**Front opening shipping box for 300 mm wafers**

**Who needs it**
- Wafer makers send 25 polished wafers at a time to chip factories, by road and air. The factories want to set the box straight on a load port, with no repacking.

**Volume and cost**
- 30,000 a year
- Factory cost up to 90 US dollars, without wafers

**Wafers**
- 25 wafers, 300 × 0.775 mm, 128 g each, touched only at their edges
- None may rub on its shelf or change its slot in transport
- Staff can count them with the box shut
- With the box open, each lies within 0.5 mm of the wafer axis and can be lifted 4 mm by a robot
- At least 250 mm free between left and right supports

**Must fit** (mm; from the wafer axis on the plane of the port pins' feet; y toward the door, z up)
- Slots: lowest wafer at z 44, pitch 10, each within 0.5
- Load port, SEMI E57: pins 12 across and 13 high at x ±115, y 80 and x 0, y −120; 40 N hold-down at the front
- Port door, SEMI E62: box door 365 × 307, centre z 166.5, outer face y 166. Two keys at x ±129, heads 13 × 4, enter 14 × 5.3 openings, turn 90° and give at most 1.7 N m. Locating pins of 9 at x 70, z 271.5 and x −70, z 61.5
- Hoist, SEMI E47.1: plate 142 square, underside z 330

**Handling**
- Empty mass up to 6 kg
- Up to 440 mm wide, for storage bays
- Carried by hoist, or by one person with two gloved hands; 140 N in all, jerks included

**Environment**
- −20 to 60 °C
- Cabin pressure falls by 0.25 bar in half an hour; the box stays shut and takes in no dust
- Clean air or nitrogen inside; no metal or grease
- Washed in deionised water; seals and worn parts are exchanged without cutting or glue

# The design

Sizes are in millimetres, on the brief's axes.

**What the box must survive**

1. **Lifting.** The wafers weigh 25 × 0.128 = 3.2 kg. With a 6 kg box that makes 9.2 kg, or 90 N. The brief asks for 140 N; I size the flange for 160 N and each handle for 80 N.

2. **Flight.** A sealed box would push on its door with 25 kPa × 0.112 m² = 2.8 kN. No light plastic latch should hold that, so the box breathes through a filter.

3. **Material and wall.** Staff must see the wafers, so shell and door are clear. Cyclo-olefin is very clean, but at roughly 20 dollars a kilogram, 5 kg would use up the cost aim. Polycarbonate (PC) costs far less and stays tough in the cold. The shell's wall is 3.5. A 6 mm wall would add about 0.45 m² × 2.5 mm × 1.2 g/cm³ = 1.35 kg and break the mass limit.

**Holding 25 rims by their edges**

4. **Wafers leave their shelves as the door shuts.** Pressing them down on the shelves would let them rub all the way. Instead the door pushes each wafer 1.7 back into two rear V grooves at ±23.5°. Their 55° lower flanks lift it 1.9. It then hangs between two rear grooves and two sprung fingers on the door.

5. **The push.** Half a wafer's weight rests at the back. At friction 0.4 the climb takes 0.63 N × tan(55° + 22°) × cos 23.5° ≈ 2.5 N. The fingers should give about 3.5 N per wafer, an estimate to be tested.

6. **Letting go.** The fingers' flanks are flatter, at 40°, so the rear edge slides down first. The wafer lands 0.2 behind the axis. The upper rear flanks are 65°, which leaves 4.7 of lift.

7. **Knocks.** Ribs in the door stop the fingers early. The rear teeth reach 2.4 over a seated rim, and the shelf above, or a cap over slot 25, keeps the rim below the tooth's crest.

8. **Separate shelf walls.** Rests and front stops stand across the pull of the shell's core, so they cannot be moulded with the shell. A loose cassette would need top and bottom plates, about 0.6 kg, and add a joint between shelves and port pins. I mould two walls of 25 shelves first, then the shell over them. Their tips stand 253.2 or more apart.

**A latch within 21 mm of door**

9. **The arch.** A shut wafer reaches y 148.3, and the door's face is at 166. A flat door would have 17.7 for latch, cushion and skins, but the latch tray alone is 21 deep. So the door's middle is arched outward round the wafers' front edges, with a cam and two arms on each side.

10. **Cams with dwells.** Each key turns a disc with two spiral slots, which drive one arm up and one down by 10. The key head has 5.8° of play in its socket. A plain 10 mm crank would lose 10 × sin 5.8° = 1.0 at one end, and of the 1.3 by which the drawn-in tips clear the frame, play in the slots and of the door already takes 0.5. The slots therefore dwell for 7° at both ends. The dwells also stop a push on a tip from turning the cam.

11. **Wedges.** Each arm's tip has a wedge 6.5 long and 2.6 deep, which draws the door onto its seal. This needs no second motion.

12. **No metal, no grease.** Cams are glass-filled PBT and arms acetal, so unlike plastics rub. An acetal leaf drops into the cam's notches against shaking. The cushion is acetal too, for its spring.

13. **Seal and breather.** The gasket's lip stands 7.2 from the door and the frame's ledge is at 5.5, so it bends by 1.7, or 24%. A rib stops the door 0.3 further in. The breather is a 25 mm PTFE membrane. Some 25 litres losing a quarter of their pressure in half an hour need about 0.3 l/min.

**Pins below, hoist above, hands beside**

14. **Base plate.** Three round sockets would fight any shrinkage of the plate. Three radial 90° grooves centre the box on the pins whatever it shrinks. They sit in a separate PC plate, which can be exchanged when worn. The box's lowest faces clear the port by 1.5.

15. **Robot flange.** Its foot slides under two roof rails and snaps in front of two ramps. At 160 N each wing carries 80 N, 48 from the pedestal. Its 3.2 skin alone, without ribs, sees 80 × 48 / (68 × 3.2² / 6) = 33 MPa; plain PC yields at about 60. Carbon-filled PC keeps charge from gathering where the hoist grips.

16. **Handles.** They are 38 deep. On the flanks of the 388 wide door frame they would make the box 464 wide, over the 440 limit. I set them on the narrower body behind the frame, for 395.

**Making it**

At 30,000 a year every piece except the membrane is injection moulded. Snaps replace screws, and one tool each makes both cams, all four arms, both covers and both leaf springs.

- **Shell (PC):** core out through the door opening, so the body widens toward the door; slides for frame, roof, floor and skirts. The shelf walls go in at 110 °C.
- **Shelf walls (PC):** open sideways; shelves taper to their tips.
- **Flange (carbon-filled PC), handles and base plate (PC):** cored and ribbed for even walls, with slides.
- **Door and covers (PC):** side windows in the door let the hooks catch.
- **Cams (glass-filled PBT); arms, leaf springs and cushion (acetal):** 0.2 running play a side at the cams' journals and slots and beside the arms.
- **Gasket and breather sleeve (TPE), info plugs (TPU):** the sleeve's and plugs' small beads strip off the steel.
- **Filter capsule (PC):** two equal halves, welded.
- **Bought:** PTFE membrane, 25 × 0.2.

**Assembly**

1. Mould the shell over the shelf walls; wash and dry all mouldings.
2. Snap on the base plate and two info plugs.
3. Slide on flange and handles from the back until they snap.
4. Weld the capsule round its membrane and push it into its sleeve.
5. Fit breather, gasket and cushion to the door's inner side.
6. Lay cams, leaf springs and arms in the outer side; snap on the covers.
7. Load the wafers, set the door in with its tips drawn in, and turn both cams.

**Check against the brief**

- Slots at z 44 to 284, pitch 10: met as drawn; moulded heights to be measured.
- 4 of lift: met, 4.7.
- Wafer within 0.5 of the axis: missed after a jolt, otherwise to be tested. It should land 0.2 behind, but the front stops stand 1.2 outside the rim, so a jolt at the open port could leave it about 2.3 ahead of the axis, where a robot may miss it. Shutting and reopening the door pushes the wafers back into their grooves and lands them afresh. Will the buyer take an instruction to do so after a jolt? Until then this miss is open; if not, the front stops must be redesigned. Stops that end at y 80 would have to stand 0.5 × 80 / 150 = 0.27 off the rim to hold it, too tight for moulding spread and a robot that loads wafers.
- 250 between supports: met, 253.2.
- Edge contact, no rubbing, no changed slots: provided for; to be tested by shaking and drops.
- Counting: met, through the clear back, with slot ticks.
- Port, door and hoist sizes: met as drawn. Grooves lie over all three port pins; the door is 365 × 307 at z 166.5 and y 166, with keys at x ±129 and, for its pins, a hole and a slot that narrow from 9.4 to 9.1; the flange is 142 square, underside at 330.
- Key torque up to 1.7 N m: estimated at 1.3; to be tested.
- Hold-down of 40 N: to be tested. The front lip may bend by 1.4 to 1.8, a weak spot: its 2.2 thick rib must be thickened, and the bend worked out again against the clamp's stroke.
- Mass up to 6 kg: met. The pieces come to about 5.3 kg, above my own budget of 4.9.
- Width up to 440: met, 395.
- Lifting 140 N: flange wing worked at 160 N; whole load path to be tested.
- Gloved hands: finger openings are 92 × 21; to be tried with gloves on.
- −20 to 60 °C: to be tested, above all the cushion's lasting force.
- Cabin pressure: to be tested. Even 0.02 bar puts 224 N on the door, so its bow must be worked out against the gasket's 1.7 of bend before release.
- No metal or grease: met. Acetal's outgassing near wafers is to be tested.
- Clean air or nitrogen: neither harms these plastics, but nitrogen escapes through the filter; how long a fill lasts is to be measured.
- Washing and exchange: partly missed. Gasket and breather pull out, and cushion, covers, base plate, flange and handles unclip, but worn shelves or rear grooves mean a new shell. Will the buyer accept that? If not, before release both must go into a loose cassette, which brings the box to about 5.3 + 0.6 = 5.9 kg and costs some accuracy of the slots. How it locks into the shell and how it is located over the port pins are still to be worked out. The 0.6 counts only top and bottom plates, so mass and slot heights must then be checked against 6 kg and 0.5. Wash to be tested.
- 90 dollars: not costed; material, moulding, assembly and tools must be added up before release. PC, snaps, moulded springs and shared tools serve it.

The changes named above are not yet in the model: it still has the 2.2 thick lip rib, the front stops 1.2 outside the rim, and the shelves and rear grooves fixed in the shell, not in a loose cassette.

design.py (build123d, millimetres) builds the pieces and their assembly, and ends with product, the parts list, where each made piece names the folder of its shop programs. Its other words: bodies: what moves as one, the first standing still; joins: how the copies of a body hold; joints: a tree, each at 0 in the pose drawn; after: joints that move first; holds_by: the pair that keeps a setting, or hand, or load; flexible: thin and springy; stops: copies that meet at the end of a range; followers: pushed along until they touch; order: each copy with the way it comes from, and how far; show: about six seconds of the product at work; comes_out: pulls right out; prop: only held or worked on; pushed: stays until it is moved on; bends: pressed aside as the other moves; yearly: how many are made in a year; spec: the ratings, loads, sizes and flows of such a product; aside: pushed off its place meanwhile. Part 1 of 2:

FILE: design.py
"""Front opening shipping box for 25 wafers of 300 mm. Pieces are drawn from the wafers' axis on the load port's datum plane; the door faces +y."""
from functools import cache
from math import atan2, cos, degrees, hypot, radians, sin, sqrt, tan

from build123d import *


DRAFT = 0.6
LEAN = tan(radians(DRAFT))
PLAY, FIT = 0.25, 0.2  # a side: of catches, and of what runs or slides
SUB, KEEP = Mode.SUBTRACT, Mode.INTERSECT

# Wafers (SEMI M31): the closed door pushes them back and up the V grooves, off their shelves
WAFER_D, WAFER_T, SLOTS, PITCH, FIRST_SHELF = 300, 0.775, 25, 10, 44
LIFT, GROOVE_ANGLE, TOOTH = 1.9, 23.5, 2.4  # the teeth reach in so far over a seated rim
# As the door leaves, a wafer slides down the steep rear flank while the flatter finger still bears it, and lands on the port's axis;
# from there a robot can lift it about 5 under the steeper upper flank
FLANK, UPPER_FLANK, FINGER_FLANK = 55, 65, 40
SEAT_R = WAFER_D / 2 + LIFT / tan(radians(FLANK)) + FIT
WAFER_Y = (WAFER_D / 2 - SEAT_R) / cos(radians(GROOVE_ANGLE))
SHELVES = [FIRST_SHELF + PITCH * k for k in range(SLOTS)]
LEVELS = [z + LIFT + WAFER_T / 2 for z in SHELVES]

# Door opening (SEMI E62). Door pieces are drawn on DOOR, whose z points out of the box
MID, FACE_Y, DOOR_W, DOOR_H, DOOR_R, DOOR_DRAFT = 166.5, 166, 365, 307, 20, 3
DOOR = Plane((0, FACE_Y, MID), x_dir=(1, 0, 0), z_dir=(0, 1, 0))
KEY_X, KEY_SLOT, PIN_AT, PIN_HOLE = 129, (14, 5.3), (70, -105), 9.2
PIN_DEPTH, CUP_D, LEAD_IN = 13, 32, 1  # a closed face round each pin takes the port's suction cup

# Shell
WALL, BACK_Y, BACK_HALF, ROOF_SLOPE, EDGE_R = 3.5, -168, 136.5, 1.2, 5
GROOVE_R = SEAT_R + 0.1  # the wall at the roots of the V grooves
SIDE = [(121, BACK_Y, 14), (128.5, -96, 6), (158, -40, 8), (160, 101, 6), (167.5, 116, 8), (168.2, FACE_Y)]
SHOULDER, SHOULDER_H = [(131, -100), (149, -29, 12), (150.5, 90, 12), (173, 118)], 8.5
WINDOW_Y, WINDOW_R, WINDOW_X, CHANNEL_X, FOOT_X = -162.5, 230, (49, -153, 6), (52, 74), 76
FRAME_W, FRAME_H, FRAME_R, FRAME_GAP, LEDGE, RIM_T = 388, 333, 30, 1, -26.5, 3.3
RIB_Z, RIB_Y, RIB_X = 58.5, 27, 186  # the ribs' ends stop the handle
GRIP_RAIL_Z, GRIP_RAIL_Y, GRIP_RAIL_X = (100.5, 236.5), (-38, 27), 168
ROOF_RAIL_Y, WING_X, WING_Z, RAMP_X, RAMP_H = (-22, 46), 103, 313, 34, 3
RAMP_CATCH = 1.3  # a thumb on the roof frees the flange
SKIRT_Z, SKIRT_T, SKIRT_TOP, SKIRT_SLANT, SKIRT_Y = 3, 3, 34, 10, (-120, 150)
SKIRT_EDGE = [(FRAME_W / 2, 149, 2), (FRAME_W / 2, -82, 28), (135, -115)]
PADS_X, PADS_Z, PAD_GAP = 60, 123, 0.3  # centre the door in its frame
SKIRT_WINDOWS, GUSSETS, SKIRT_HOLE = (-60, 63), (-79, 42), (186, -2)
TICK_X = 35

# Wafer supports
SUPPORT_Z, SUPPORT_Y, SUPPORT_T, SHELF_TIP, SHELF_T = (36, 292), (-92, 99), 3.6, 126.6, 2.8
REST_Y, REST_W, REST_H = 70, 5, 0.6  # a wafer's rim lies on two rests a side
STOP_Y, STOP_R, STOP_H, CAP_T = (60, 80), 151.2, 0.7, 1.8  # front stops, and a cap over the top slot

# Robot flange (SEMI E47.1)
FLANGE, FLANGE_Z, FLANGE_H, FLANGE_CORNER, NOTCH, CONE_D = 142, 330, 8, 13, 5.7, 35
NOTCHES = {0: [0], 90: [0, -30], 180: [0, -30], 270: [0, 50]}
PEDESTAL, PEDESTAL_CORNER, WING_BACK, WING_FRONT, WING_SWEEP = (104, 100), 11, -30, 41, 3
PEDESTAL_RIBS = (-28, 28)  # tie the two wings together

# Handles
HANDLE_X, HANDLE_OUT, HANDLE_Y, HANDLE_Z, HANDLE_R, HANDLE_WALL = 159.5, 197.5, (-39, 27), (62, 246), 8, 3
FINGER_Z, GRIP_Y, GRIP_X, DECK_X, FLUTE_Y, FLUTE_PITCH = (122, 215), -7, 184, 170, 21.5, 10.5
TAB_X, TAB_T, TAB_END, TAB_TOP = 186.5, 3, 110, 104
CATCH_Y, TAB_BARB, TAB_RIBS, TAB_RIB_END = 92, 1.5, (69, 102.5), 55

# Base plate (SEMI E57)
BASE_Z, BASE_T, BASE_BACK, BASE_FRONT, TAG_W = 9, 3, -166, 122, 106
PORT_PINS, VEE_APEX = [(115, 80), (-115, 80), (0, -120)], 14.5
FOOT_Z = 1.5  # the lowest faces: on the pins, the box clears the port's deck by this
DOWELS, DOWEL_D, BASE_BARB = (-70, 70), 12, 1.2
LIP_RIB_Y = BASE_FRONT - 3  # a rib on the front hold-down lip, and one between the front V grooves, carry the port's clamp
BASE_RIBS = [(-85, 120), (25, 148), (PORT_PINS[0][1], 80), (LIP_RIB_Y, 136)]  # y and half length
SENSOR_PADS = [(0, -30), (75, -20), (-75, -20), (60, 105), (-60, 105)]
INFO_PADS, INFO_D, PAD_Z, PLUG_HEAD = [(-70, -112), (-45, -112), (45, -112), (70, -112)], 10, 2, 1.2

# Inside the door
SKIN, FLOOR, HUMP, GROOVE_IN, GROOVE_W = 3, -21, (96, 256), 7.5, 3
SQUEEZE, GASKET_GRIP = 1.7, 0.25  # how far the ledge bends the lip back, and a side of the rib in its groove
STOP_GAP = 0.3  # between the latched door's stop rib and the ledge
ARM_Z, ARM_T, ARM_W, TIP_W, TIP_OUT, WEDGE = -7.8, 3.6, 24, 38, 9.5, (6.5, 2.6)
CAM_Z, CAM_T, CAM_R, JOURNAL_D, FOLLOWER_D, THROW, STROKE, DWELL, KEY_TURN = -11.1, 3, 34, 21, 5, 27, 10, 7, 90
LEAF_X, LEAF_T, LEAF_L, DETENT_DEPTH, DETENT_R = 37, 1.2, 50, 1.2, 35
HOOKS, HOOK_W, HOOK_Z, HOOK_BARB, KEY_HOOK_Y, LUG_X = (66, 96), 12, -14, 0.8, 36, 100
CROSS_RIBS, EDGE_RIB, GUIDE_Y = (70, -PIN_AT[1]), 140, (46, 126)
CUSHION_Z, CUSHION_T, SPINE_W, SPINE_T, PEG_D = -11, 1.8, 20, 4, 4
FINGER_ANGLE, FINGER_W, FINGER_V = 13, 8.6, 4
CLIP_Y, CLIP_Z, CLIP_T, CLIP_BARB = HUMP[1] / 2, -25.3, 1.3, 0.7
PRELOAD, KNOCK_GAP = 2.4, 0.3  # the door's bow and play take 0.9 of the preload; the rest presses each wafer with about 3.5 N
FINGER_X = WAFER_D / 2 * sin(radians(FINGER_ANGLE))
FINGER_R = WAFER_D / 2 + WAFER_T / 2 / tan(radians(FINGER_FLANK)) - PRELOAD  # the root of a free finger's V
FINGER_ROOT = WAFER_Y - FACE_Y + FINGER_R * cos(radians(FINGER_ANGLE))
BREATHER_AT, BREATHER_HOLE, CAPSULE_D, MEMBRANE_D, MEMBRANE_T = (-76, 0), 32, 28, 25, 0.2


def outline(points, plane=Plane.XY):
    """A face through (u, v) or (u, v, corner radius)."""
    with BuildSketch(plane) as s:
        Polygon(*[p[:2] for p in points], align=None)
        for p in points:
            if len(p) > 2:
                fillet(s.vertices().sort_by_distance((*p[:2], 0))[0], p[2])
    return s.sketch


def both(half):
    """The right half of an outline, and its mirror image."""
    return half + [(-p[0], *p[1:]) for p in reversed(half) if p[0]]


def block(plane, u, v, depth, draft=DRAFT, mode=Mode.ADD, r=0):
    """A drafted block that stands on the plane, between u[0], u[1] and v[0], v[1]."""
    corners = [(u[0], v[0]), (u[1], v[0]), (u[1], v[1]), (u[0], v[1])]
    return extrude(outline([(*c, r) if r else c for c in corners], plane), depth, taper=draft, mode=mode)


def about(middle, width):
    return middle - width / 2, middle + width / 2


def across(y):
    """The plane at y on which u is x and v is z."""
    return Plane.XZ.offset(-y)


def door_line(inset, z, draft=0):
    """The door's outline, drawn in by inset, at depth z."""
    inset -= z * tan(radians(draft))
    with BuildSketch(Plane.XY.offset(z)) as s:
        RectangleRounded(DOOR_W - 2 * inset, DOOR_H - 2 * inset, DOOR_R - inset)
    return s.sketch


def roof(y):
    return MID + BACK_HALF + (y - BACK_Y) * tan(radians(ROOF_SLOPE))


def floor(y):
    return 2 * MID - roof(y)


ROOF = Plane((0, 0, roof(0)), x_dir=(1, 0, 0), z_dir=(0, -tan(radians(ROOF_SLOPE)), 1))


def side_x(y):
    (x0, y0, *_), (x1, y1, *_) = next(pair for pair in zip(SIDE, SIDE[1:]) if y <= pair[1][1])
    return x0 + (x1 - x0) * (y - y0) / (y1 - y0)


def side_line(y0, y1, shift=0):
    """The side wall's outer face between y0 and y1, moved out by shift."""
    return [(side_x(y) + shift, y) for y in (y0, *[p[1] for p in SIDE if y0 < p[1] < y1], y1)]


def skirt_shift(z):
    """How far the skirt's inner face lies outside the side wall."""
    return (SKIRT_TOP - z) * tan(radians(SKIRT_SLANT)) - SKIRT_T - 0.8


def shell_body(inset, front):
    """The shell behind its door frame: window, two channels, two feet, and sides that open toward the door."""
    a = radians(GROOVE_ANGLE)
    channel = [(x, (x * sin(a) - GROOVE_R - WALL) / cos(a), 3) for x in CHANNEL_X]
    half = [(0, WINDOW_Y, WINDOW_R), WINDOW_X, *channel, (FOOT_X, BACK_Y, 6), *SIDE]
    with BuildPart() as p:
        with BuildSketch():
            add(outline(both(half)))
            if inset:
                offset(amount=-inset, kind=Kind.INTERSECTION)
        extrude(amount=2 * MID)
        back = BACK_Y - 1
        wedge = [(back, floor(back) + inset), (front, floor(front) + inset), (front, roof(front) - inset), (back, roof(back) - inset)]
        extrude(outline(wedge, Plane.YZ), FRAME_W, both=True, mode=KEEP)
        for s in (1, -1):  # a shoulder over each wafer support
            with BuildSketch(ROOF.offset(-SHOULDER_H - inset)):
                add(outline([(s * x, *rest) for x, *rest in [*SHOULDER, (FRAME_W, 118), (FRAME_W, -100)]]))
                if inset:
                    offset(amount=inset, kind=Kind.INTERSECTION)
            extrude(amount=2 * SHOULDER_H, taper=-3, mode=SUB)
        lids = [f for f in p.faces() if abs(f.normal_at().Z) > 0.9 and f.area > WAFER_D**2 / 2]
        fillet([e for f in lids for e in f.edges() if e.center().Y < front - 0.01], EDGE_R - inset)
    return p.part


def door_opening(gap=FRAME_GAP):
    with BuildPart() as p:
        loft([DOOR * door_line(-gap, z, DOOR_DRAFT) for z in (LEDGE, 1)])
    return p.part


def door_pads():
    with BuildPart() as p:
        for s in (1, -1):
            block(DOOR, about(s * PADS_X, 12), about(0, FRAME_H), LEDGE, -1)
            block(DOOR, about(0, FRAME_W), about(s * PADS_Z, 12), LEDGE, -1)
        add(door_opening(FRAME_GAP + 1), mode=KEEP)
        add(door_opening(PAD_GAP), mode=SUB)
    return p.part


def grip_rail(grow=0, past=0):
    """The T rail that a handle slides on; it widens toward the door."""
    sections = []
    for y in (GRIP_RAIL_Y[0] - past, GRIP_RAIL_Y[1] + past + 1):
        g = grow + (y - GRIP_RAIL_Y[0]) * LEAN
        root, neck, top = side_x(0) - 2.5, GRIP_RAIL_X - 2.5 - g, GRIP_RAIL_X + g
        half = [(root, 1.3 + g), (neck, 1.3 + g), (neck, 3.3 + g), (top, 3.3 + g)]
        sections.append(outline(half + [(x, -z) for x, z in reversed(half)], across(y)))
    with BuildPart() as p:
        loft(sections)
    return p.part


GRIP_RAIL_END = Plane((HANDLE_X, GRIP_RAIL_Y[1], 0), z_dir=(0.05, 1, 0))
ROOF_RAIL_END = Plane((0, ROOF_RAIL_Y[1], WING_Z), z_dir=(0, 1, 0.05))


def shell_quarter():
    """What stands on each quarter of the shell: side rib, latch pocket and guide pad."""
    wall_x, wall_z = DOOR_W / 2 + FRAME_GAP + 1.5, MID + DOOR_H / 2 + FRAME_GAP + 1.5
    with BuildPart() as p:
        block(Plane.YZ.offset(side_x(0) - 2), (RIB_Y - 2, FACE_Y + 5), about(MID + RIB_Z, 3.8), 45)
        edge = [(0, RIB_Y), (HANDLE_X - 2, RIB_Y), (RIB_X, RIB_Y + 1.1), (FRAME_W / 2, FACE_Y - RIM_T), (FRAME_W / 2, FACE_Y), (0, FACE_Y)]
        extrude(outline(edge), 2 * MID, mode=KEEP)
        block(Plane.XY.offset(wall_z - 1), about(KEY_X, 61), (FACE_Y - 19, FACE_Y - 1), 9.5, 1, r=2)
        block(Plane.XY.offset(wall_z - 2), about(KEY_X, 54.5), (FACE_Y - 15.8, FACE_Y), 12, -1, SUB)
        block(Plane.YZ.offset(wall_x - 1), (FACE_Y - 21, FACE_Y - 1), about(MID + PADS_Z, 21), 5.5, 2)
        block(Plane.YZ.offset(wall_x + 1.5), (FACE_Y - 18.5, FACE_Y), about(MID + PADS_Z, 16), 5, -2, SUB)
    return p.part


def skirt():
    """The conveyor rail under the right side, with the windows that the base plate snaps into."""
    with BuildPart() as p:
        webs = [side_line(*SKIRT_Y, skirt_shift(z)) + side_line(*SKIRT_Y, skirt_shift(z) + SKIRT_T)[::-1] for z in (SKIRT_Z, SKIRT_TOP)]
        loft([outline(web, Plane.XY.offset(z)) for web, z in zip(webs, (SKIRT_Z, SKIRT_TOP))])
        end = [(126, SKIRT_TOP + 1), (131, SKIRT_Z + SKIRT_T + 0.5), (FACE_Y, SKIRT_Z + SKIRT_T + 0.5), (FACE_Y, SKIRT_TOP + 1)]
        extrude(outline(end, Plane.YZ), FRAME_W, mode=SUB)
        with BuildPart():
            root = side_line(SKIRT_Y[0] + 2, SKIRT_Y[1] - 0.2, skirt_shift(SKIRT_Z) + 1.5)
            extrude(outline(root + SKIRT_EDGE, Plane.XY.offset(SKIRT_Z)), 5)
            split(bisect_by=Plane((FRAME_W / 2, 0, SKIRT_Z + SKIRT_T), z_dir=(LEAN, 0, 1)), keep=Keep.BOTTOM)
            with Locations((*SKIRT_HOLE, SKIRT_Z)):
                Cone(4.5, 4.2, 6, align=(Align.CENTER, Align.CENTER, Align.MIN), mode=SUB)
        for y in GUSSETS:
            x, top = side_x(y), floor(y)
            with BuildPart():
                block(Plane.YZ.offset(x - 5), about(y, 2.8), (0, 40), 45)
                corners = [(x + skirt_shift(SKIRT_Z + 1) + 1.5, SKIRT_Z + 1), (185, SKIRT_Z + 1), (185, SKIRT_Z + 3), (x + skirt_shift(top) + 1.5, top)]
                extrude(outline(corners, across(y)), 5, both=True, mode=KEEP)
        for y in SKIRT_WINDOWS:
            block(Plane.YZ.offset(side_x(y) - 12), about(y, 30), (BASE_Z - 0.15, 22), 26, -DRAFT, SUB)
    return p.part


def shell_side():
    """What stands on each side of the shell."""
    quarter = shell_quarter()
    with BuildPart() as p:
        with Locations([(0, 0, z) for z in GRIP_RAIL_Z]):
            add(grip_rail())
        split(bisect_by=GRIP_RAIL_END, keep=Keep.BOTTOM)
        add([quarter, quarter.mirror(Plane.XY.offset(MID)), skirt()])
        # lug for a hand opener
        x = DOOR_W / 2 + FRAME_GAP + 2
        block(Plane.YZ.offset(x), (FACE_Y - 12, FACE_Y - 2), about(MID, 37), FRAME_W / 2 - x, 2)
        block(Plane.YZ.offset(x + 2), (FACE_Y - 9.4, FACE_Y - 4.6), about(MID, 32), 8, -2, SUB)
        # catch for the handle's tab
        x = side_x(CATCH_Y) - 2
        block(Plane.YZ.offset(x), (CATCH_Y - 3.2, CATCH_Y), (TAB_TOP - 16, MID - RIB_Z), TAB_X - PLAY - x)
        # rail, stop and catch ramp of the robot flange
        with BuildPart():
            sections = []
            for y in (ROOF_RAIL_Y[0], ROOF_RAIL_Y[1] + 1):
                g, x, z = (y - ROOF_RAIL_Y[0]) * LEAN, WING_X + PLAY, WING_Z + 0.3
                rail = [(x - g, roof(y) - 1), (x + 2.6 + g, roof(y) - 1), (x + 2.6 + g, z + 2.6 + g), (x - 6 - g, z + 2.6 + g), (x - 6 - g, z - g), (x - g, z - g)]
                sections.append(outline(rail, across(y)))
            loft(sections)
            split(bisect_by=ROOF_RAIL_END, keep=Keep.BOTTOM)
        block(Plane((*wing_line()[2], roof(WING_FRONT) - 1)).rotated((0, 0, WING_SWEEP)), (-46, -17), (0.1, 3.1), 8.5)
        y = -PEDESTAL[1] / 2 - PLAY
        ramp = [(-135, roof(-135) - 0.1), (y, roof(y) - 1), (y, roof(y) + RAMP_H)]
        extrude(outline(ramp, Plane.YZ.offset(RAMP_X)), 1.25, both=True)
    return p.part


def door_frame():
    """Ledge, wall and rim, with a window for each latch tip."""
    out, top = -FRAME_GAP - WALL, FACE_Y + ARM_Z + ARM_T
    with BuildPart() as p:
        with BuildSketch(DOOR.offset(-RIM_T - 0.5)):
            RectangleRounded(DOOR_W + 4, DOOR_H + 4, DOOR_R + 2)
        with BuildSketch(DOOR.offset(-RIM_T), DOOR), Locations((0, -FOOT_Z / 2)):
            RectangleRounded(FRAME_W, FRAME_H - FOOT_Z, FRAME_R)
        loft(ruled=True)
        with Locations(DOOR):
            Box(2 * FRAME_W, 2 * RIB_Z, 20, mode=SUB)
        steps = [door_line(17, LEDGE - WALL - 1.2), door_line(out, LEDGE - WALL + 0.3, DOOR_DRAFT), door_line(out, 0)]
        loft([DOOR * s for s in steps], ruled=True)
        for turn in (0, 180):
            wall = Plane(origin=(0, 0, MID)).rotated((0, turn, 0)).offset(DOOR_H / 2)
            for x in (-KEY_X, KEY_X):
                block(wall, about(x, TIP_W + 3), (top - 5.5, top), 7, -DRAFT, SUB)
    return p.part


def rear_tooth():
    """Stands between the wafer at z = 0 and the next. Its crest lies higher than the shelves let a rim rise, so no wafer changes its slot."""
    reach = (SEAT_R - GROOVE_R - 0.05, TOOTH)
    under = [(d - SEAT_R, WAFER_T / 2 + d * tan(radians(UPPER_FLANK))) for d in reach]
    over = [(d - SEAT_R, PITCH - WAFER_T / 2 - d * tan(radians(FLANK))) for d in reach]
    with BuildPart() as p:
        extrude(outline(under + over[::-1], Plane.YZ), 10, both=True)
        extrude(outline(both([(8.8, -SEAT_R - 0.5), (4, 3 - SEAT_R)])), PITCH, mode=KEEP)
    return p.part


def make_shell():
    side, support, ribs, tooth = shell_side(), support_blank(), support_grooves(), rear_tooth()
    with BuildPart() as hollow:
        block(Plane.XZ.offset(GROOVE_R + WALL + 0.1).reverse(), about(0, 12), about(0, 6), 3.3, 30)
    hollow = Pos(0, 0, PITCH / 2 + 0.5) * hollow.part
    columns = [Pos(0, 0, z) * Rot(0, 0, turn) for z in [LEVELS[0] - PITCH, *LEVELS] for turn in (-GROOVE_ANGLE, GROOVE_ANGLE)]
    with BuildPart() as p:
        add(shell_body(0, FACE_Y + LEDGE - 1))
        # two scales of slot ticks on the window, every fifth one long
        centre = WINDOW_Y + WINDOW_R * hypot(1, (WINDOW_X[1] - WINDOW_Y) / WINDOW_X[0])
        for s in (1, -1):
            with BuildSketch(across(centre).rotated((0, 0, degrees(s * TICK_X / WINDOW_R))).offset(WINDOW_R - 0.35)):
                for k, z in enumerate(SHELVES, 1):
                    length = 5 if k % 5 else 10
                    with Locations((s * (5 - length / 2), z)):
                        Rectangle(length, 1)
            extrude(amount=1, mode=SUB)
        # hollow dowels for the base plate
        with BuildSketch(*[Plane((0, y, floor(y) + 1), z_dir=(0, 0, -1)) for y in DOWELS]):
            Circle(DOWEL_D / 2)
            Circle(DOWEL_D / 2 - 2.2, mode=SUB)
        extrude(amount=7, taper=DRAFT)
        add([door_frame(), side, side.mirror(Plane.YZ)])
        # the wall is moulded over the wafer supports, and fills their grooves
        add([shell_body(WALL, FACE_Y + LEDGE + 1), door_opening(), support, support.mirror(Plane.YZ), *[at * hollow for at in columns]], mode=SUB)
        # the flanks of two columns of hollow teeth form a V groove for each wafer
        add([door_pads(), *ribs, *[rib.mirror(Plane.YZ) for rib in ribs], *[at * tooth for at in columns]])
    return p.part


def support_back(shift=0):
    """The face of the right wafer support that lies in the shell's wall."""
    (x0, y0), (x1, y1), (x2, y2) = side_line(*SUPPORT_Y, -WALL + 0.3)
    return [(x0 + shift, y0), (x1 + shift, y1 + 0.8), (x2 + shift, y2)]


SLOT_MIDDLES = [z - REST_H + (PITCH - SHELF_T) / 2 for z in SHELVES]


def ledge(y, z, x):
    """A bar that tapers from the support's wall toward the wafers' axis; it spans y[0], y[1] and z[0], z[1] at x."""
    wall = side_x(SUPPORT_Y[1])
    grow = (wall - x) * LEAN
    with BuildPart() as p:
        block(Plane.YZ.offset(wall), (y[0] - grow, y[1] + grow), (z[0] - grow, z[1] + grow), SHELF_TIP - 1 - wall)
    return p.part


def shelf():
    """A shelf with two rests, whose tops are at z = 0, and a ramped stop just outside the wafer's rim."""
    rim = sqrt((WAFER_D / 2) ** 2 - (REST_Y - REST_W / 2) ** 2)
    with BuildPart() as p:
        add(ledge(STOP_Y, (-2, STOP_H), rim))
        Cone(STOP_R - 3, STOP_R + 3, 6, mode=SUB)
        add([ledge(about(y, REST_W), (-2, 0), rim) for y in (-REST_Y, REST_Y)])
        add(ledge(about(0, WAFER_D), (-REST_H - SHELF_T, -REST_H), WAFER_D / 2))
    return p.part


@cache
def support_blank():
    back, inner = support_back(), support_back(-SUPPORT_T - 0.3)
    nose = [(SHELF_TIP, SUPPORT_Y[0]), (SHELF_TIP + 0.1, SUPPORT_Y[0] + 6.5)]
    back[0] = (back[0][0] + 0.6, back[0][1])
    cap = SUPPORT_Z[1] - 0.2
    with BuildPart() as p:
        with Locations([(0, 0, z) for z in SHELVES]):
            add(shelf())
        add(ledge(about(0, WAFER_D), (cap - CAP_T, cap), WAFER_D / 2))
        middle = support_back(-2)
        plan = [(SHELF_TIP + 0.15, nose[1][1] - 1), (middle[0][0] + 4, nose[1][1] + 1), *middle[1:], (inner[2][0] + 0.3, SUPPORT_Y[1]), (SHELF_TIP + 2, STOP_Y[1] + 4, 5)]
        extrude(outline(plan), 2 * MID, mode=KEEP)
        extrude(outline(back + inner[:0:-1] + nose[::-1], Plane.XY.offset(SUPPORT_Z[0])), SUPPORT_Z[1] - SUPPORT_Z[0])
        with Locations([(WAFER_D / 2, SUPPORT_Y[1], z) for z in SLOT_MIDDLES[:-1]]):
            Box(30, 7, 3.6, mode=SUB)
    return p.part


def support_grooves():
    (x0, y0), bend, (x2, y2) = support_back()
    stations = [(x0 + 3.2, y0 + 6), bend, (x2, y2 - 6)]
    with BuildPart() as p:
        for x, y in stations:
            with BuildSketch(across(y)):
                with BuildLine():
                    wave = Spline((x + 0.2, -4.6), (x - 1.7, 0), (x + 0.2, 4.6), tangents=[(-0.25, 1), (0.25, 1)])
                    Polyline(wave @ 1, (x + 1, 4.6), (x + 1, -4.6), wave @ 0)
                make_face()
        loft(ruled=True)
    return [Pos(0, 0, z) * p.part for z in SLOT_MIDDLES]


@cache
def make_right_support():
    with BuildPart() as p:
        add(support_blank())
        add(support_grooves(), mode=SUB)
    return p.part


def make_left_support():
    return make_right_support().mirror(Plane.YZ)


def pedestal_line(inset=0):
    w, d, c = PEDESTAL[0] / 2 - inset, PEDESTAL[1] / 2 - inset, PEDESTAL_CORNER - 0.6 * inset
    return both([(w - c, -d, 2), (w, c - d, 2), (w, d, 2)])


def wing_line():
    root, y = PEDESTAL[0] / 2 - 2.4, ROOF_RAIL_Y[0]
    tip = WING_X - (WING_FRONT - y) * LEAN
    return [(root, WING_BACK), (WING_X, y), (tip, WING_FRONT), (root, WING_FRONT - (tip - root) * tan(radians(WING_SWEEP)))]


WING_TOP = Plane((WING_X - 6, ROOF_RAIL_Y[0], WING_Z), z_dir=(LEAN, LEAN, 1))

FLANGE_UNDER = [(FLANGE, FLANGE_Z + (FLANGE - 50) * LEAN), (50, FLANGE_Z)]


def flange_line(inset, z):
    """The flange's notched edge, drawn in by inset, at z over its underside."""
    out, slide, edge = FLANGE / 2 - inset, inset * tan(radians(22.5)), []
    end, w = FLANGE / 2 - FLANGE_CORNER - slide, NOTCH + slide
    for turn, notches in NOTCHES.items():
        side = [(out, -end), *[(out - d, v + s) for v in sorted(notches) for d, s in ((0, -w), (w, 0), (0, w))], (out, end)]
        c, s = round(cos(radians(turn))), round(sin(radians(turn)))
        edge += [(x * c - y * s, x * s + y * c) for x, y in side]
    return outline(edge, Plane.XY.offset(FLANGE_Z + z))


def seat_planes():
    """Where each of the three radial grooves under the flange begins."""
    return [Plane((0, 0, FLANGE_Z + 1), (0, 1, 0), (1, 0, 0)).rotated((0, 0, turn)).offset(start) for turn, start in ((90, 57), (210, 68), (330, 68))]


def seat_grooves():
    with BuildPart() as p:
        for plane in seat_planes():
            extrude(outline([(-5, -2), (5, -2), (0, 3, 1.5)], plane), 20)
    return p.part


def make_flange():
    plate = 3.3
    with BuildPart() as wing:
        extrude(outline(wing_line(), Plane.XY.offset(WING_Z + 1)), -12, taper=DRAFT)
        split(bisect_by=WING_TOP, keep=Keep.BOTTOM)
        split(bisect_by=ROOF.offset(0.02))
        with BuildSketch(Plane.XY.offset(WING_Z - 3.2)):  # cored out from below
            add(outline(wing_line()))
            offset(amount=-2.7, kind=Kind.INTERSECTION)
            with Locations((0, (WING_BACK + WING_FRONT) / 2)), GridLocations(0, 7, 1, 8):
                Rectangle(2 * WING_X, 2, mode=SUB)
        extrude(amount=-8, taper=-1, mode=SUB)
    with BuildPart() as p:
        # tray with a notched rim
        loft([flange_line(0, 0), flange_line(0.1, FLANGE_H)], ruled=True)
        loft([flange_line(2.3, plate), flange_line(2.2, FLANGE_H)], ruled=True, mode=SUB)
        extrude(outline(both([(FLANGE, 2 * FLANGE_Z), *FLANGE_UNDER]), Plane.XZ), FLANGE, both=True, mode=KEEP)
        # three seating grooves in the underside, each under a hump
        for plane in seat_planes():
            with BuildPart():
                with BuildSketch(plane.offset(-4)):
                    Circle(6)
                extrude(amount=25)
                extrude(flange_line(1.2, 1), FLANGE_H, mode=KEEP)
        add(seat_grooves(), mode=SUB)
        # hollow pedestal; the roof gives as its notched back wall rides over the ramps
        with BuildPart():
            extrude(outline(pedestal_line(-0.3), Plane.XY.offset(FLANGE_Z + 1)), -28, taper=DRAFT)
            extrude(outline(pedestal_line(3), Plane.XY.offset(FLANGE_Z + 1)), -28, taper=-DRAFT, mode=SUB)
            for y in PEDESTAL_RIBS:
                block(Plane.XY.offset(FLANGE_Z + 1), about(0, PEDESTAL[0] - 2), about(y, 2.4), -28)
            split(bisect_by=ROOF.offset(0.3))
            for x in (-RAMP_X, RAMP_X):
                block(ROOF.offset(-1), about(x, 4), (5 - PEDESTAL[1] / 2, FLANGE), 1 + RAMP_H + PLAY, 5, SUB)
                block(ROOF.offset(-1), about(x, 4), (-FLANGE, -40), 1 + RAMP_H - RAMP_CATCH, 5, SUB)
        add([wing.part, wing.part.mirror(Plane.YZ)])
        # centring cone for the hoist
        r = CONE_D / 2
        ring = [(r, FLANGE_Z), (r + 7.5, FLANGE_Z + 1), (r + 7.5, FLANGE_Z + plate), (r + 6.5, FLANGE_Z + 5.5), (r + 5.5, FLANGE_Z + 5.5)]
        revolve(outline(ring, Plane.XZ), Axis.Z)
        revolve(outline([(0, FLANGE_Z - 1), (r - 0.6, FLANGE_Z - 1), (r + 6.4, FLANGE_Z + 6), (0, FLANGE_Z + 6)], Plane.XZ), Axis.Z, mode=SUB)
    return p.part


HANDLE_FRONT = Plane((HANDLE_X, HANDLE_Y[1], 0), z_dir=(-0.035, 1, 0))


def handle_body(inset=0):
    """The handle's outer form, or with inset the room inside it."""
    x0, x1, (y0, y1), (z0, z1) = HANDLE_X - inset, HANDLE_OUT - inset, HANDLE_Y, HANDLE_Z
    front = (y1 - 2.4, y1 - 2.8) if inset else (y1, y1 + 0.035 * (x1 - x0))
    r = HANDLE_R - inset
    plan = [(x0, y0 + inset), (x1 - 13, y0 + inset + 1, r + 1), (x1, -4, 60), (x1, front[1], r + 0.5), (x0, front[0])]
    with BuildPart() as p:
        extrude(outline(plan), 2 * MID)
        ends = [(x0 - 1, z0 + inset), (x1 + 1, z0 + inset + 1.3), (x1 + 1, z1 - inset - 1.3), (x0 - 1, z1 - inset)]
        extrude(outline(ends, Plane.XZ), 100, both=True, mode=KEEP)
        lids = [f for f in p.faces() if abs(f.normal_at().Z) > 0.9]
        fillet([e for f in lids for e in f.edges() if e.center().X > x0 + 0.01], r)
    return p.part


def finger_tunnel(length):
    with BuildPart() as p:
        block(across(GRIP_Y - 1), (HANDLE_X + 3.3, GRIP_X), (FINGER_Z[0] + 0.5, FINGER_Z[1] - 0.5), -length, -DRAFT, r=1.5)
    return p.part


def finger_pocket():
    with BuildPart() as p:
        block(Plane.YZ.offset(HANDLE_X + 3.3), (-60, GRIP_Y - 0.5), FINGER_Z, 60, -1)
    return p.part


def handle_hollows():
    """Both ends of a handle are hollow toward the shell, with a rib behind each land of the flutes to hook the T rail."""
    inside = Plane.YZ.offset(HANDLE_X - 1)
    with BuildPart() as p:
        block(inside, (-50, 50), (FINGER_Z[1] + 2.6, 2 * MID), 40, 1)
        block(inside, (-50, 50), (0, FINGER_Z[0] - HANDLE_WALL), DECK_X - HANDLE_X + 1, 1)
        for z in ((0, TAB_RIBS[1] - 1), (TAB_RIBS[1] + 1, FINGER_Z[0] - HANDLE_WALL - 0.1)):  # the web between them backs the tab
            block(inside, (GRIP_Y + 3.7, 50), z, GRIP_X - HANDLE_X + 1, 1)
        for k in range(5):
            block(inside, about(FLUTE_Y - FLUTE_PITCH * (k + 0.5), 2), (0, 2 * MID), 41, -DRAFT, SUB)
        add(handle_body(HANDLE_WALL), mode=KEEP)
    return p.part


@cache
def make_right_handle():
    z0 = HANDLE_Z[0]
    with BuildPart() as p:
        add(handle_body())
        add([finger_pocket(), finger_tunnel(50), handle_hollows()], mode=SUB)
        # flutes in the lower end and in the grip
        lower, grip = (z0 + 4.5, FINGER_Z[0] - 2.8), (FINGER_Z[0] - 0.3, FINGER_Z[1] + 0.3)
        for x, flutes, (low, high) in ((DECK_X, range(3, 6), lower), (GRIP_X, range(3), lower), (GRIP_X, range(3), grip)):
            with BuildSketch(Plane.YZ.offset(x + HANDLE_WALL)):
                with Locations([(FLUTE_Y - FLUTE_PITCH * k, (low + high) / 2) for k in flutes]):
                    RectangleRounded(FLUTE_PITCH - 2.8, high - low, 1.5)
            extrude(amount=30, taper=-DRAFT, mode=SUB)
        with Locations([(0, 0, z) for z in GRIP_RAIL_Z]):
            add(grip_rail(FIT, 3), mode=SUB)
        # release tab, which a fingertip lifts with about 13 N
        tab = [(HANDLE_Y[1] - 0.5, z0 + 2), (TAB_END, z0, 3), (TAB_END, TAB_TOP, 7), (HANDLE_Y[1] - 0.5, TAB_TOP)]
        extrude(outline(tab, Plane.YZ.offset(TAB_X)), TAB_T)
        x, y = TAB_X - PLAY - TAB_BARB, CATCH_Y
        barb = [(TAB_X + 1, y), (x, y), (x, y + 1), (TAB_X + 1, y + 9)]
        extrude(outline(barb, Plane.XY.offset(TAB_TOP - 15)), 12)
        with BuildPart():
            for z in TAB_RIBS:
                block(Plane.YZ.offset(TAB_X + 1), (HANDLE_Y[1] - 1.4, TAB_RIB_END), about(z, 2.6), -15)
            split(bisect_by=Plane((TAB_X - 14, HANDLE_Y[1] + 2, 0), z_dir=(1, -0.5, 0)))
    return p.part


def make_left_handle():
    return make_right_handle().mirror(Plane.YZ)


TAG_FRONT = Plane((0, BASE_BACK + 3, BASE_Z), z_dir=(0, 1, tan(radians(1))))


def vee_planes():
    """For each port pin: a plane whose u runs outward along its groove, and the groove's two ends."""
    return [(Plane.XY.rotated((0, 0, degrees(atan2(y, x)))), 0.8 * hypot(x, y) - 9, hypot(x, y) + 11) for x, y in PORT_PINS]


def make_base():
    top, edge, level = BASE_Z + BASE_T, skirt_shift(BASE_Z + 8) - 0.4, Plane.XY.offset(BASE_Z)
    half = [(TAG_W / 2, BASE_BACK + 1), (TAG_W / 2 + 1, -148, 5), (side_x(-111) + edge, -111, 8), *side_line(SIDE[1][1], 100, edge), (140, BASE_FRONT, 8)]
    with BuildPart() as spring:  # a barb on a beam that a slit frees from the plate
        block(Plane.XY.offset(top - 1), (-2.6, -0.1), about(0, 57), 6)
        reach = skirt_shift(BASE_Z) - edge + BASE_BARB
        extrude(outline([(-1, BASE_Z), (reach, BASE_Z), (reach, BASE_Z + 0.8), (-1, BASE_Z + 5)], Plane.XZ), 6, both=True)
    with BuildPart() as p:
        extrude(outline(both(half), level), BASE_T)
        for y in SKIRT_WINDOWS:
            y -= 6
            slant = degrees(atan2(side_x(y + 1) - side_x(y), 1))
            for s in (1, -1):
                seat = Pos(s * (side_x(y) + edge), y) * Rot(0, 0, 90 - s * (90 + slant))
                add(seat * spring.part)
                with Locations(seat * Pos(-4.2, 0, top)):
                    Box(3, 52, 10, mode=SUB)
        # stiffening ribs, sensor pads, info pad holes and dowel sockets
        for s in (1, -1):
            block(Plane.XY.offset(top - 1), about(s * 30, 2.2), (-150, LIP_RIB_Y), 11.5)
            block(Plane.XY.offset(top - 1), about(s * 95, 2.2), (-115, 45), 9)
        for y, w in BASE_RIBS:
            block(Plane.XY.offset(top - 1), (-w, w), about(y, 2.2), 12.5)
        for pads, z in ((SENSOR_PADS, PAD_Z), (INFO_PADS, PAD_Z + PLUG_HEAD)):
            with BuildSketch(level), Locations(pads):
                Circle(8)
            extrude(amount=z - BASE_Z, taper=1)
        with Locations([(x, y, top) for x, y in SENSOR_PADS]):
            Cone(5.2, 5.6, 2 * (top - PAD_Z - 2.5), mode=SUB)
        with Locations([(x, y, top) for x, y in INFO_PADS]):
            Cylinder(INFO_D / 2, 2 * top, mode=SUB)
        for y, slot in zip(DOWELS, (0.01, 2)):
            with BuildSketch(Plane.XY.offset(top)):
                with Locations((0, y)):
                    SlotCenterToCenter(slot, DOWEL_D + 5, rotation=90)
            extrude(amount=floor(y) - top - 1, taper=DRAFT)
            with BuildSketch(Plane.XY.offset(floor(y))):
                with Locations((0, y)):
                    SlotCenterToCenter(slot, DOWEL_D + 2 * FIT, rotation=90)
            extrude(amount=top - 1 - floor(y), taper=DRAFT, mode=SUB)
        # hold-down slots for the port's clamps
        with BuildSketch(level):
            SlotOverall(32, 16, rotation=90)
            with Locations((0, 100)):
                RectangleRounded(40, 20, 3)
        extrude(amount=BASE_T, mode=SUB)
        # three V grooves (SEMI E57), each in a tub whose wall carries the shell
        under_shell = Plane((0, 0, floor(0)), z_dir=(0, tan(radians(ROOF_SLOPE)), 1))
        for plane, near, far in vee_planes():
            u, v = (near - 3, far + 3), about(0, 45)
            with BuildPart():
                block(plane.offset(BASE_Z), u, v, FOOT_Z - BASE_Z, r=4)
                block(plane.offset(BASE_Z), u, v, 25, r=4)
                split(bisect_by=under_shell, keep=Keep.BOTTOM)
            with BuildPart(mode=SUB):
                block(plane.offset(FOOT_Z + BASE_T), (near, far), about(0, 39), 30, -DRAFT)
                ridge = Plane(plane.origin, x_dir=plane.y_dir, z_dir=plane.x_dir)
                extrude(outline(both([(0, VEE_APEX + 4.2, 3), (VEE_APEX + 4.2, 0)]), ridge), 200, mode=SUB)
            with BuildPart(mode=SUB):
                block(plane, (near, far), about(0, 39), 20, 1)
                extrude(outline(both([(0, VEE_APEX), (VEE_APEX, 0)]), ridge), 200, mode=KEEP)
        # tag holder
        with BuildPart():
            w = TAG_W / 2
            tag = [(17, 13), (17, BASE_Z), (w, BASE_Z), (w - 1, 64, 4), (43, 64, 2), (42.5, 48), (35, 48), (34, 72, 2), (14, 70, 1), (15, 63.5, 1)]
            extrude(outline(both(tag), across(BASE_BACK)), -4)
            split(bisect_by=TAG_FRONT, keep=Keep.BOTTOM)
            with Locations((39, BASE_BACK, 16), (-39, BASE_BACK, 16)):
                Box(13, 10, 3, mode=SUB)
        block(level.offset(-1), about(0, 34), (BASE_BACK - 5, BASE_BACK + 10), BASE_T + 2, 0, SUB)
    return p.part


def door_body(inset=0):
    """The door's tray, or with inset the room inside it."""
    with BuildPart() as p:
        loft([door_line(inset, z, DOOR_DRAFT) for z in (FLOOR + inset, 0)])
    return p.part


COVER_EDGE = DOOR_H / 2 - SKIN - 1.3
HOOK_LEAN = -(HOOK_Z + SKIN) * tan(radians(DOOR_DRAFT))
HOOK_FACE = DOOR_H / 2 - SKIN + HOOK_Z * tan(radians(DOOR_DRAFT))  # the wall at the height of the barb

# The right cover's hooks, each as if it stood at the door's edge on +y: four at its ends, and four round the key
RIM_HOOKS = [Pos(x, 0) * Rot(0, 0, turn) for x in HOOKS for turn in (0, 180)]
RIM_HOOKS += [Pos((DOOR_W - DOOR_H) / 2, y) * Rot(0, 0, -90) for y in (-KEY_HOOK_Y, KEY_HOOK_Y)]
LUG_HOOKS = [Pos(LUG_X + HOOK_FACE, y) * Rot(0, 0, 90) for y in (-KEY_HOOK_Y, KEY_HOOK_Y)]


def hook_windows(length):
    """The windows that the covers' hooks snap into; those in the lugs lie in line with those in the side rim."""
    with BuildPart() as window:
        block(across(DOOR_H / 2 - SKIN - 2), about(0, HOOK_W + 1), (HOOK_Z - 3.3, HOOK_Z + PLAY), -length, -DRAFT)
    with BuildPart() as p:
        add([at * window.part for at in RIM_HOOKS])
        for y in (-KEY_HOOK_Y, KEY_HOOK_Y):
            block(Plane.YZ.offset(LUG_X - 4), about(y, HOOK_W + 1), (HOOK_Z - 2.6, HOOK_Z + PLAY), DOOR_W / 2 - LUG_X, 0)
        add(p.part.rotate(Axis.Z, 180))
    return p.part


def clip_windows():
    """The windows for the cushion's clips, in line with a notch in each of the gasket's ribs."""
    with BuildPart() as p:
        block(across(CLIP_Y - 1), about(0, HOOK_W + 2 * FIT), (CLIP_Z - 0.1, CLIP_Z + 1.9), -40, -DRAFT)
        block(across(CLIP_Y + 8), about(0, HOOK_W + 1), (LEDGE - 0.5, CLIP_Z + 2.1), -31, -DRAFT)
        mirror(about=Plane.XZ)
    return p.part


def arm_notches(length):
    with BuildPart() as p:
        for x in (-KEY_X, KEY_X):
            for s in (1, -1):
                block(Plane.XY.offset(ARM_Z - 0.1), about(x, TIP_W + 1), about(s * DOOR_H / 2, length), 9, -1)
    return p.part


def make_door():
    """A tray that is open outward; its middle is arched out to make room for the wafers. It works either way up."""
    inside, keys, pin_turn = Plane.XY.offset(FLOOR + SKIN), [(KEY_X, 0), (-KEY_X, 0)], degrees(atan2(PIN_AT[1], PIN_AT[0]))
    with BuildPart() as p:
        add(door_body())
        add([door_body(SKIN), arm_notches(12)], mode=SUB)
        block(inside, about(0, HUMP[0] + 2 * SKIN), about(0, HUMP[1] + 2 * SKIN), -FLOOR - SKIN, 5, r=9)
        block(Plane.XY.offset(FLOOR), about(0, HUMP[0] + 0.5), about(0, HUMP[1] + 0.5), -FLOOR - SKIN, 5, SUB, r=6.25)
        # two ribs form the gasket's groove; the inner one stops a door that is pushed past its latched place
        for inset, end in ((GROOVE_IN - 2, FLOOR - 2.5), (GROOVE_IN + GROOVE_W, LEDGE + STOP_GAP)):
            with BuildPart():
                extrude(door_line(inset, FLOOR), end - FLOOR, taper=DRAFT)
                extrude(door_line(inset + 2, FLOOR), end - FLOOR, taper=-DRAFT, mode=SUB)
        # cam bearings, and the ribs that the arms slide on
        with BuildSketch(inside), Locations(keys):
            Circle(JOURNAL_D / 2 + 2.4)
        extrude(amount=CAM_Z - 0.1 - FLOOR - SKIN, taper=DRAFT)
        with BuildSketch(inside), Locations(keys):
            Circle(JOURNAL_D / 2 + FIT)
        extrude(amount=10, taper=-DRAFT, mode=SUB)
        with BuildSketch(inside), Locations(keys), GridLocations(0, DOOR_H / 2 - 2.5 + GUIDE_Y[0], 1, 2):
            Rectangle(2.2, DOOR_H / 2 - 2.5 - GUIDE_Y[0])
        extrude(amount=ARM_Z - 0.1 - FLOOR - SKIN, taper=DRAFT)
        # arm guides, cross ribs that carry the covers, and forks for the detent springs
        with BuildSketch(inside):
            with Locations(keys), GridLocations(ARM_W + 2 * FIT + 2.2, sum(GUIDE_Y), 2, 2):
                Rectangle(2.2, GUIDE_Y[1] - GUIDE_Y[0])
            with Locations([(s * 82, t * y) for s in (1, -1) for t in (1, -1) for y in CROSS_RIBS]):
                Rectangle(67, 2.2)
            with GridLocations(0, 2 * EDGE_RIB, 1, 2):
                Rectangle(2 * KEY_X - TIP_W - 2, 2.4)
            with Locations([(s * (KEY_X + LEAF_X + LEAF_T / 2), 0) for s in (1, -1)]):
                with GridLocations(0, LEAF_L - 1, 1, 2):
                    Rectangle(LEAF_T + 4.8, 5.6)
                Rectangle(LEAF_T + 0.3, LEAF_L + 2 * FIT, mode=SUB)
        extrude(amount=-FLOOR - 2 * SKIN, taper=DRAFT)
        # lugs for the covers' inner hooks and for the cushion's clips
        with BuildSketch(inside), GridLocations(2 * LUG_X - 2.5, 2 * KEY_HOOK_Y, 2, 2):
            Rectangle(2.5, HOOK_W + 9)
        extrude(amount=8, taper=DRAFT)
        with BuildSketch(Plane.XY.offset(FLOOR)), GridLocations(0, 2 * (CLIP_Y + PLAY) + 2.6, 1, 2):
            Rectangle(HOOK_W + 8, 2.5)
        extrude(amount=CLIP_Z - 2.1 - FLOOR, taper=DRAFT)
        add([hook_windows(8), clip_windows()], mode=SUB)
        # two ribs and a peg carry the cushion's spine, and two more ribs stop its fingers in a knock
        behind = Plane.XY.offset(-SKIN)
        for s in (1, -1):
            block(behind, about(s * (SPINE_W / 2 - 1.1), 2.2), about(0, HUMP[1] + 2), CUSHION_Z + SKIN)
            block(behind, about(s * (FINGER_X + 1.6), 2.2), about(0, HUMP[1] + 2), FINGER_ROOT + CUSHION_T + PRELOAD + KNOCK_GAP + SKIN)
        with BuildSketch(behind):
            Circle(PEG_D / 2)
        extrude(amount=CUSHION_Z - CUSHION_T - 1 + SKIN, taper=DRAFT)
        with BuildSketch(behind), GridLocations(0, 50, 1, 4):  # ribs across the arch
            Rectangle(HUMP[0] + 2, 2.2)
        extrude(amount=CUSHION_Z + SKIN + 1, taper=DRAFT)
        # hole and slot for the port's registration pins (SEMI E62), each in a hollow pad for a suction cup
        for s, slot in ((1, 0.01), (-1, 3)):
            face = Plane((s * PIN_AT[0], s * PIN_AT[1], 0)).rotated((0, 0, pin_turn))
            with BuildSketch(face.offset(FLOOR + SKIN)):
                Circle(CUP_D / 2 + 0.2)
            extrude(amount=-FLOOR - SKIN, taper=DRAFT)
            with BuildSketch(face.offset(FLOOR)):
                Circle(CUP_D / 2 - 2.6)
            extrude(amount=-FLOOR - SKIN, taper=DRAFT, mode=SUB)
            with BuildSketch(face.offset(-SKIN)):
                SlotCenterToCenter(slot, PIN_HOLE + 5)
            extrude(amount=-PIN_DEPTH, taper=DRAFT)
            for d, depth, taper in ((PIN_HOLE + 0.2, PIN_DEPTH, DRAFT), (PIN_HOLE + 2 * LEAD_IN, 2, 40)):
                with BuildSketch(face):
                    SlotCenterToCenter(slot, d)
                extrude(amount=-depth, taper=taper, mode=SUB)
        with Locations((*BREATHER_AT, FLOOR + SKIN)):
            Hole(BREATHER_HOLE / 2, SKIN)
    return p.part


def hook_room():
    """The room over a hook's barb, through which a blade frees it."""
    with BuildPart() as p:
        block(Plane.XY.offset(HOOK_Z), about(0, HOOK_W + 1), (COVER_EDGE + HOOK_LEAN, COVER_EDGE + 3.5), -HOOK_Z, -DOOR_DRAFT)
    return p.part


def make_cover():
    """Closes one half of the door and carries it on the port's key; it unhooks for washing and repair."""
    x0, x1, under = HUMP[0] / 2 + SKIN, COVER_EDGE + (DOOR_W - DOOR_H) / 2, Plane.XY.offset(-SKIN)
    with BuildPart() as hook:
        e, tip = COVER_EDGE, HOOK_FACE + HOOK_BARB
        leg = [(e - 1.5, -SKIN), (e, -SKIN), (e + HOOK_LEAN, HOOK_Z), (tip, HOOK_Z), (tip, HOOK_Z - 0.6), (e + 0.4, HOOK_Z - 3), (e - 0.6, HOOK_Z - 3)]
        extrude(outline(leg, Plane.YZ), HOOK_W, both=True)
        block(under, about(0, HOOK_W), (e - 9, e + 9), -15, mode=KEEP)
    with BuildPart() as p:
        with BuildSketch(under):
            add(outline([(x0, -e), (x1, -e, DOOR_R - SKIN), (x1, e, DOOR_R - SKIN), (x0, e)]))
            with Locations((KEY_X, 0)):
                Rectangle(TIP_W, DOOR_H - 0.5)
                Rectangle(*KEY_SLOT, rotation=90, mode=SUB)
            with Locations((PIN_AT[0] - CUP_D / 2, PIN_AT[1])):
                SlotCenterToCenter(CUP_D, CUP_D + 1.2, mode=SUB)
        extrude(amount=SKIN)
        block(Plane.XY, about(KEY_X, KEY_SLOT[1] + 2 * LEAD_IN), about(0, KEY_SLOT[0] + 2 * LEAD_IN), -LEAD_IN, 45, SUB)
        add([at * hook_room() for at in LUG_HOOKS], mode=SUB)
        add([at * hook.part for at in RIM_HOOKS + LUG_HOOKS])
        with BuildSketch(under):  # low ribs hold the arms down
            with Locations((KEY_X, 0)), GridLocations(12, 165, 2, 2):
                Rectangle(2, 135)
        extrude(amount=ARM_Z + ARM_T + SKIN + 0.3)
    return p.part


def make_cam():
    """Drawn latched. Both ends of a slot dwell, so that no push on a tip turns it and a key with play still gives the whole stroke.
    The detent's notches are wider than that play."""
    with BuildSketch() as slot:
        with BuildLine() as track:
            latched = CenterArc((0, 0), THROW, 90, DWELL)
            drawn_in = CenterArc((0, 0), THROW - STROKE, 90 + KEY_TURN - DWELL, DWELL)
            TangentArc(latched @ 1, drawn_in @ 0, tangent=latched % 1)
        SlotArc(track.wire(), FOLLOWER_D + 2 * FIT)
        fillet(slot.vertices().sort_by_distance(drawn_in @ 0 - (FOLLOWER_D / 2, 0))[0], 1.5)
    with BuildPart() as p:
        with BuildSketch():
            Circle(CAM_R)
            with PolarLocations(0, 2):
                add(slot.sketch, mode=SUB)
            with PolarLocations(CAM_R - DETENT_DEPTH + DETENT_R, 360 // KEY_TURN):
                Circle(DETENT_R, mode=SUB)
        extrude(amount=CAM_T)
        with BuildSketch():
            Circle(JOURNAL_D / 2)
        extrude(amount=-5, taper=DRAFT)
        with BuildSketch():
            Circle(JOURNAL_D / 2 - 2)
        extrude(amount=-5, taper=-DRAFT, mode=SUB)
        # socket for the port's key (SEMI E62), with a lead-in
        height = -SKIN - 0.3 - CAM_Z
        block(Plane.XY, about(0, KEY_SLOT[1] + 5.5), about(0, KEY_SLOT[0] + 5.5), height, r=2)
        block(Plane.XY, about(0, KEY_SLOT[1]), about(0, KEY_SLOT[0]), height, -DRAFT, SUB)
        block(Plane.XY.offset(height), about(0, KEY_SLOT[1] + 2 * LEAD_IN), about(0, KEY_SLOT[0] + 2 * LEAD_IN), -LEAD_IN, 45, SUB)
    return p.part


def make_detent():
    """A leaf whose nose presses into the cam's notches; drawn free, about the cam's axis."""
    with BuildPart() as p:
        with BuildSketch(Plane.XY.offset(FLOOR + SKIN)):
            nose = CAM_R - DETENT_DEPTH - 1.3
            near = [(LEAF_X, LEAF_L / 2), (LEAF_X, 5, 2), (nose - 0.3, 0, 2), (LEAF_X, -5, 2), (LEAF_X, -LEAF_L / 2)]
            far = [(LEAF_X + LEAF_T, LEAF_L / 2), (LEAF_X + LEAF_T, 4.5, 3.2), (nose + 1.4, 0, 0.8), (LEAF_X + LEAF_T, -4.5, 3.2), (LEAF_X + LEAF_T, -LEAF_L / 2)]
            add(outline(near + far[::-1]))
        extrude(amount=-FLOOR - 2 * SKIN - 2 * FIT)
    return p.part


def make_arm():
    """Drawn about its follower pin."""
    end = DOOR_H / 2 + TIP_OUT - THROW
    with BuildPart() as p:
        half = [(5, -4.5, 3), (ARM_W / 2, 8, 5), (ARM_W / 2, end - 21, 3), (TIP_W / 2, end - 17, 2), (TIP_W / 2, end, 1)]
        extrude(outline(both(half)), ARM_T)
        extrude(outline([(end - WEDGE[0], ARM_T), (end, ARM_T - WEDGE[1]), (end, ARM_T)], Plane.YZ), TIP_W, both=True, mode=SUB)
        with BuildSketch():
            Circle(FOLLOWER_D / 2)
        extrude(amount=CAM_Z - ARM_Z, taper=DRAFT)
    return p.part

def gasket_section():
    u, out, back, tip = GROOVE_IN, GROOVE_IN - GASKET_GRIP, GROOVE_IN + GROOVE_W + GASKET_GRIP, LEDGE - SQUEEZE
    return [(out, FLOOR), (back, FLOOR), (back, FLOOR - 3.9), (u - 0.8, FLOOR - 4.2), (u - 3.6, tip), (u - 4.4, tip), (u - 4.4, tip + 0.5), (u - 1.3, FLOOR - 3), (out, FLOOR - 2.8)]


def make_gasket():
    """An anchor rib and a lip that the frame's ledge bends back by a quarter of its height; drawn free."""
    with BuildPart() as p:
        sweep(outline([(DOOR_W / 2 - u, z) for u, z in gasket_section()], Plane.XZ), door_line(0, 0).wire())
    return p.part


def cushion_plan(shift=0):
    """Half of the cushion's back face, seen along the wafers' axis: spine, finger and tip."""
    z = FINGER_ROOT + CUSHION_T + shift
    return [(SPINE_W / 2, CUSHION_Z + shift), (FINGER_X - 5, z + 1.6), (FINGER_X + 4, z - 1.15)]


def make_cushion():
    """A ribbed spine with a pair of spring fingers for each wafer and a clip at each end; drawn free, and alike either way up."""
    back, face = cushion_plan(), cushion_plan(-CUSHION_T)
    root = Pos(0, 0, WAFER_Y - FACE_Y) * Rot(0, FINGER_ANGLE, 0) * Pos(0, 0, FINGER_R) * Rot(0, 4, 0)  # the pad lies square once the finger is bent
    with BuildPart() as finger:
        extrude(outline([(SPINE_W / 2 - 1, CUSHION_Z), *back, *face[::-1], (SPINE_W / 2 - 1, CUSHION_Z - CUSHION_T)], Plane.XZ), FINGER_W / 2, both=True)
        with BuildPart():
            block(Plane.XY.offset(FINGER_ROOT + 1.1), about(root.position.X, 5), about(0, FINGER_W - 0.2), -8, 1)
            split(bisect_by=Plane(root).offset(-FINGER_V))
            extrude(outline(both([(0, 0), (5 * tan(radians(FINGER_FLANK)), -5)]), Plane(root * Plane.YZ.location)), 8, both=True, mode=SUB)
    with BuildPart() as clip:
        y, tip = CLIP_Y, CLIP_Y + PLAY + CLIP_BARB
        leg = [(y - 1, CUSHION_Z), (y - 0.1, CLIP_Z + 2.7), (tip, CLIP_Z + 0.5), (tip, CLIP_Z), (y, CLIP_Z), (y - 0.1, CLIP_Z - 4),
               (y - CLIP_T + 0.1, CLIP_Z - 4), (y - 1.1 - CLIP_T, CUSHION_Z)]
        extrude(outline(leg, Plane.YZ), HOOK_W, both=True)
        block(Plane.XY.offset(CUSHION_Z), about(0, HOOK_W), about(y, 20), -20, mode=KEEP)
    with BuildPart() as p:
        spine, levels = Plane.XY.offset(CUSHION_Z), GridLocations(0, PITCH, 1, SLOTS)
        block(spine, about(0, SPINE_W), about(0, 2 * CLIP_Y - 4), -CUSHION_T, 0)
        with BuildSketch(spine):
            Rectangle(SPINE_W - 1, (SLOTS - 2) * PITCH + 1.4)
            with GridLocations(0, PITCH, 1, SLOTS - 2):
                Rectangle(SPINE_W - 3.8, PITCH - 1.4, mode=SUB)
        extrude(amount=-SPINE_T)
        add([at * Rot(0, 0, turn) * finger.part for at in levels for turn in (0, 180)])
        add([clip.part, clip.part.mirror(Plane.XZ)])
        with Locations(spine):
            Hole(PEG_D / 2 + 0.05, SPINE_T)
    return p.part
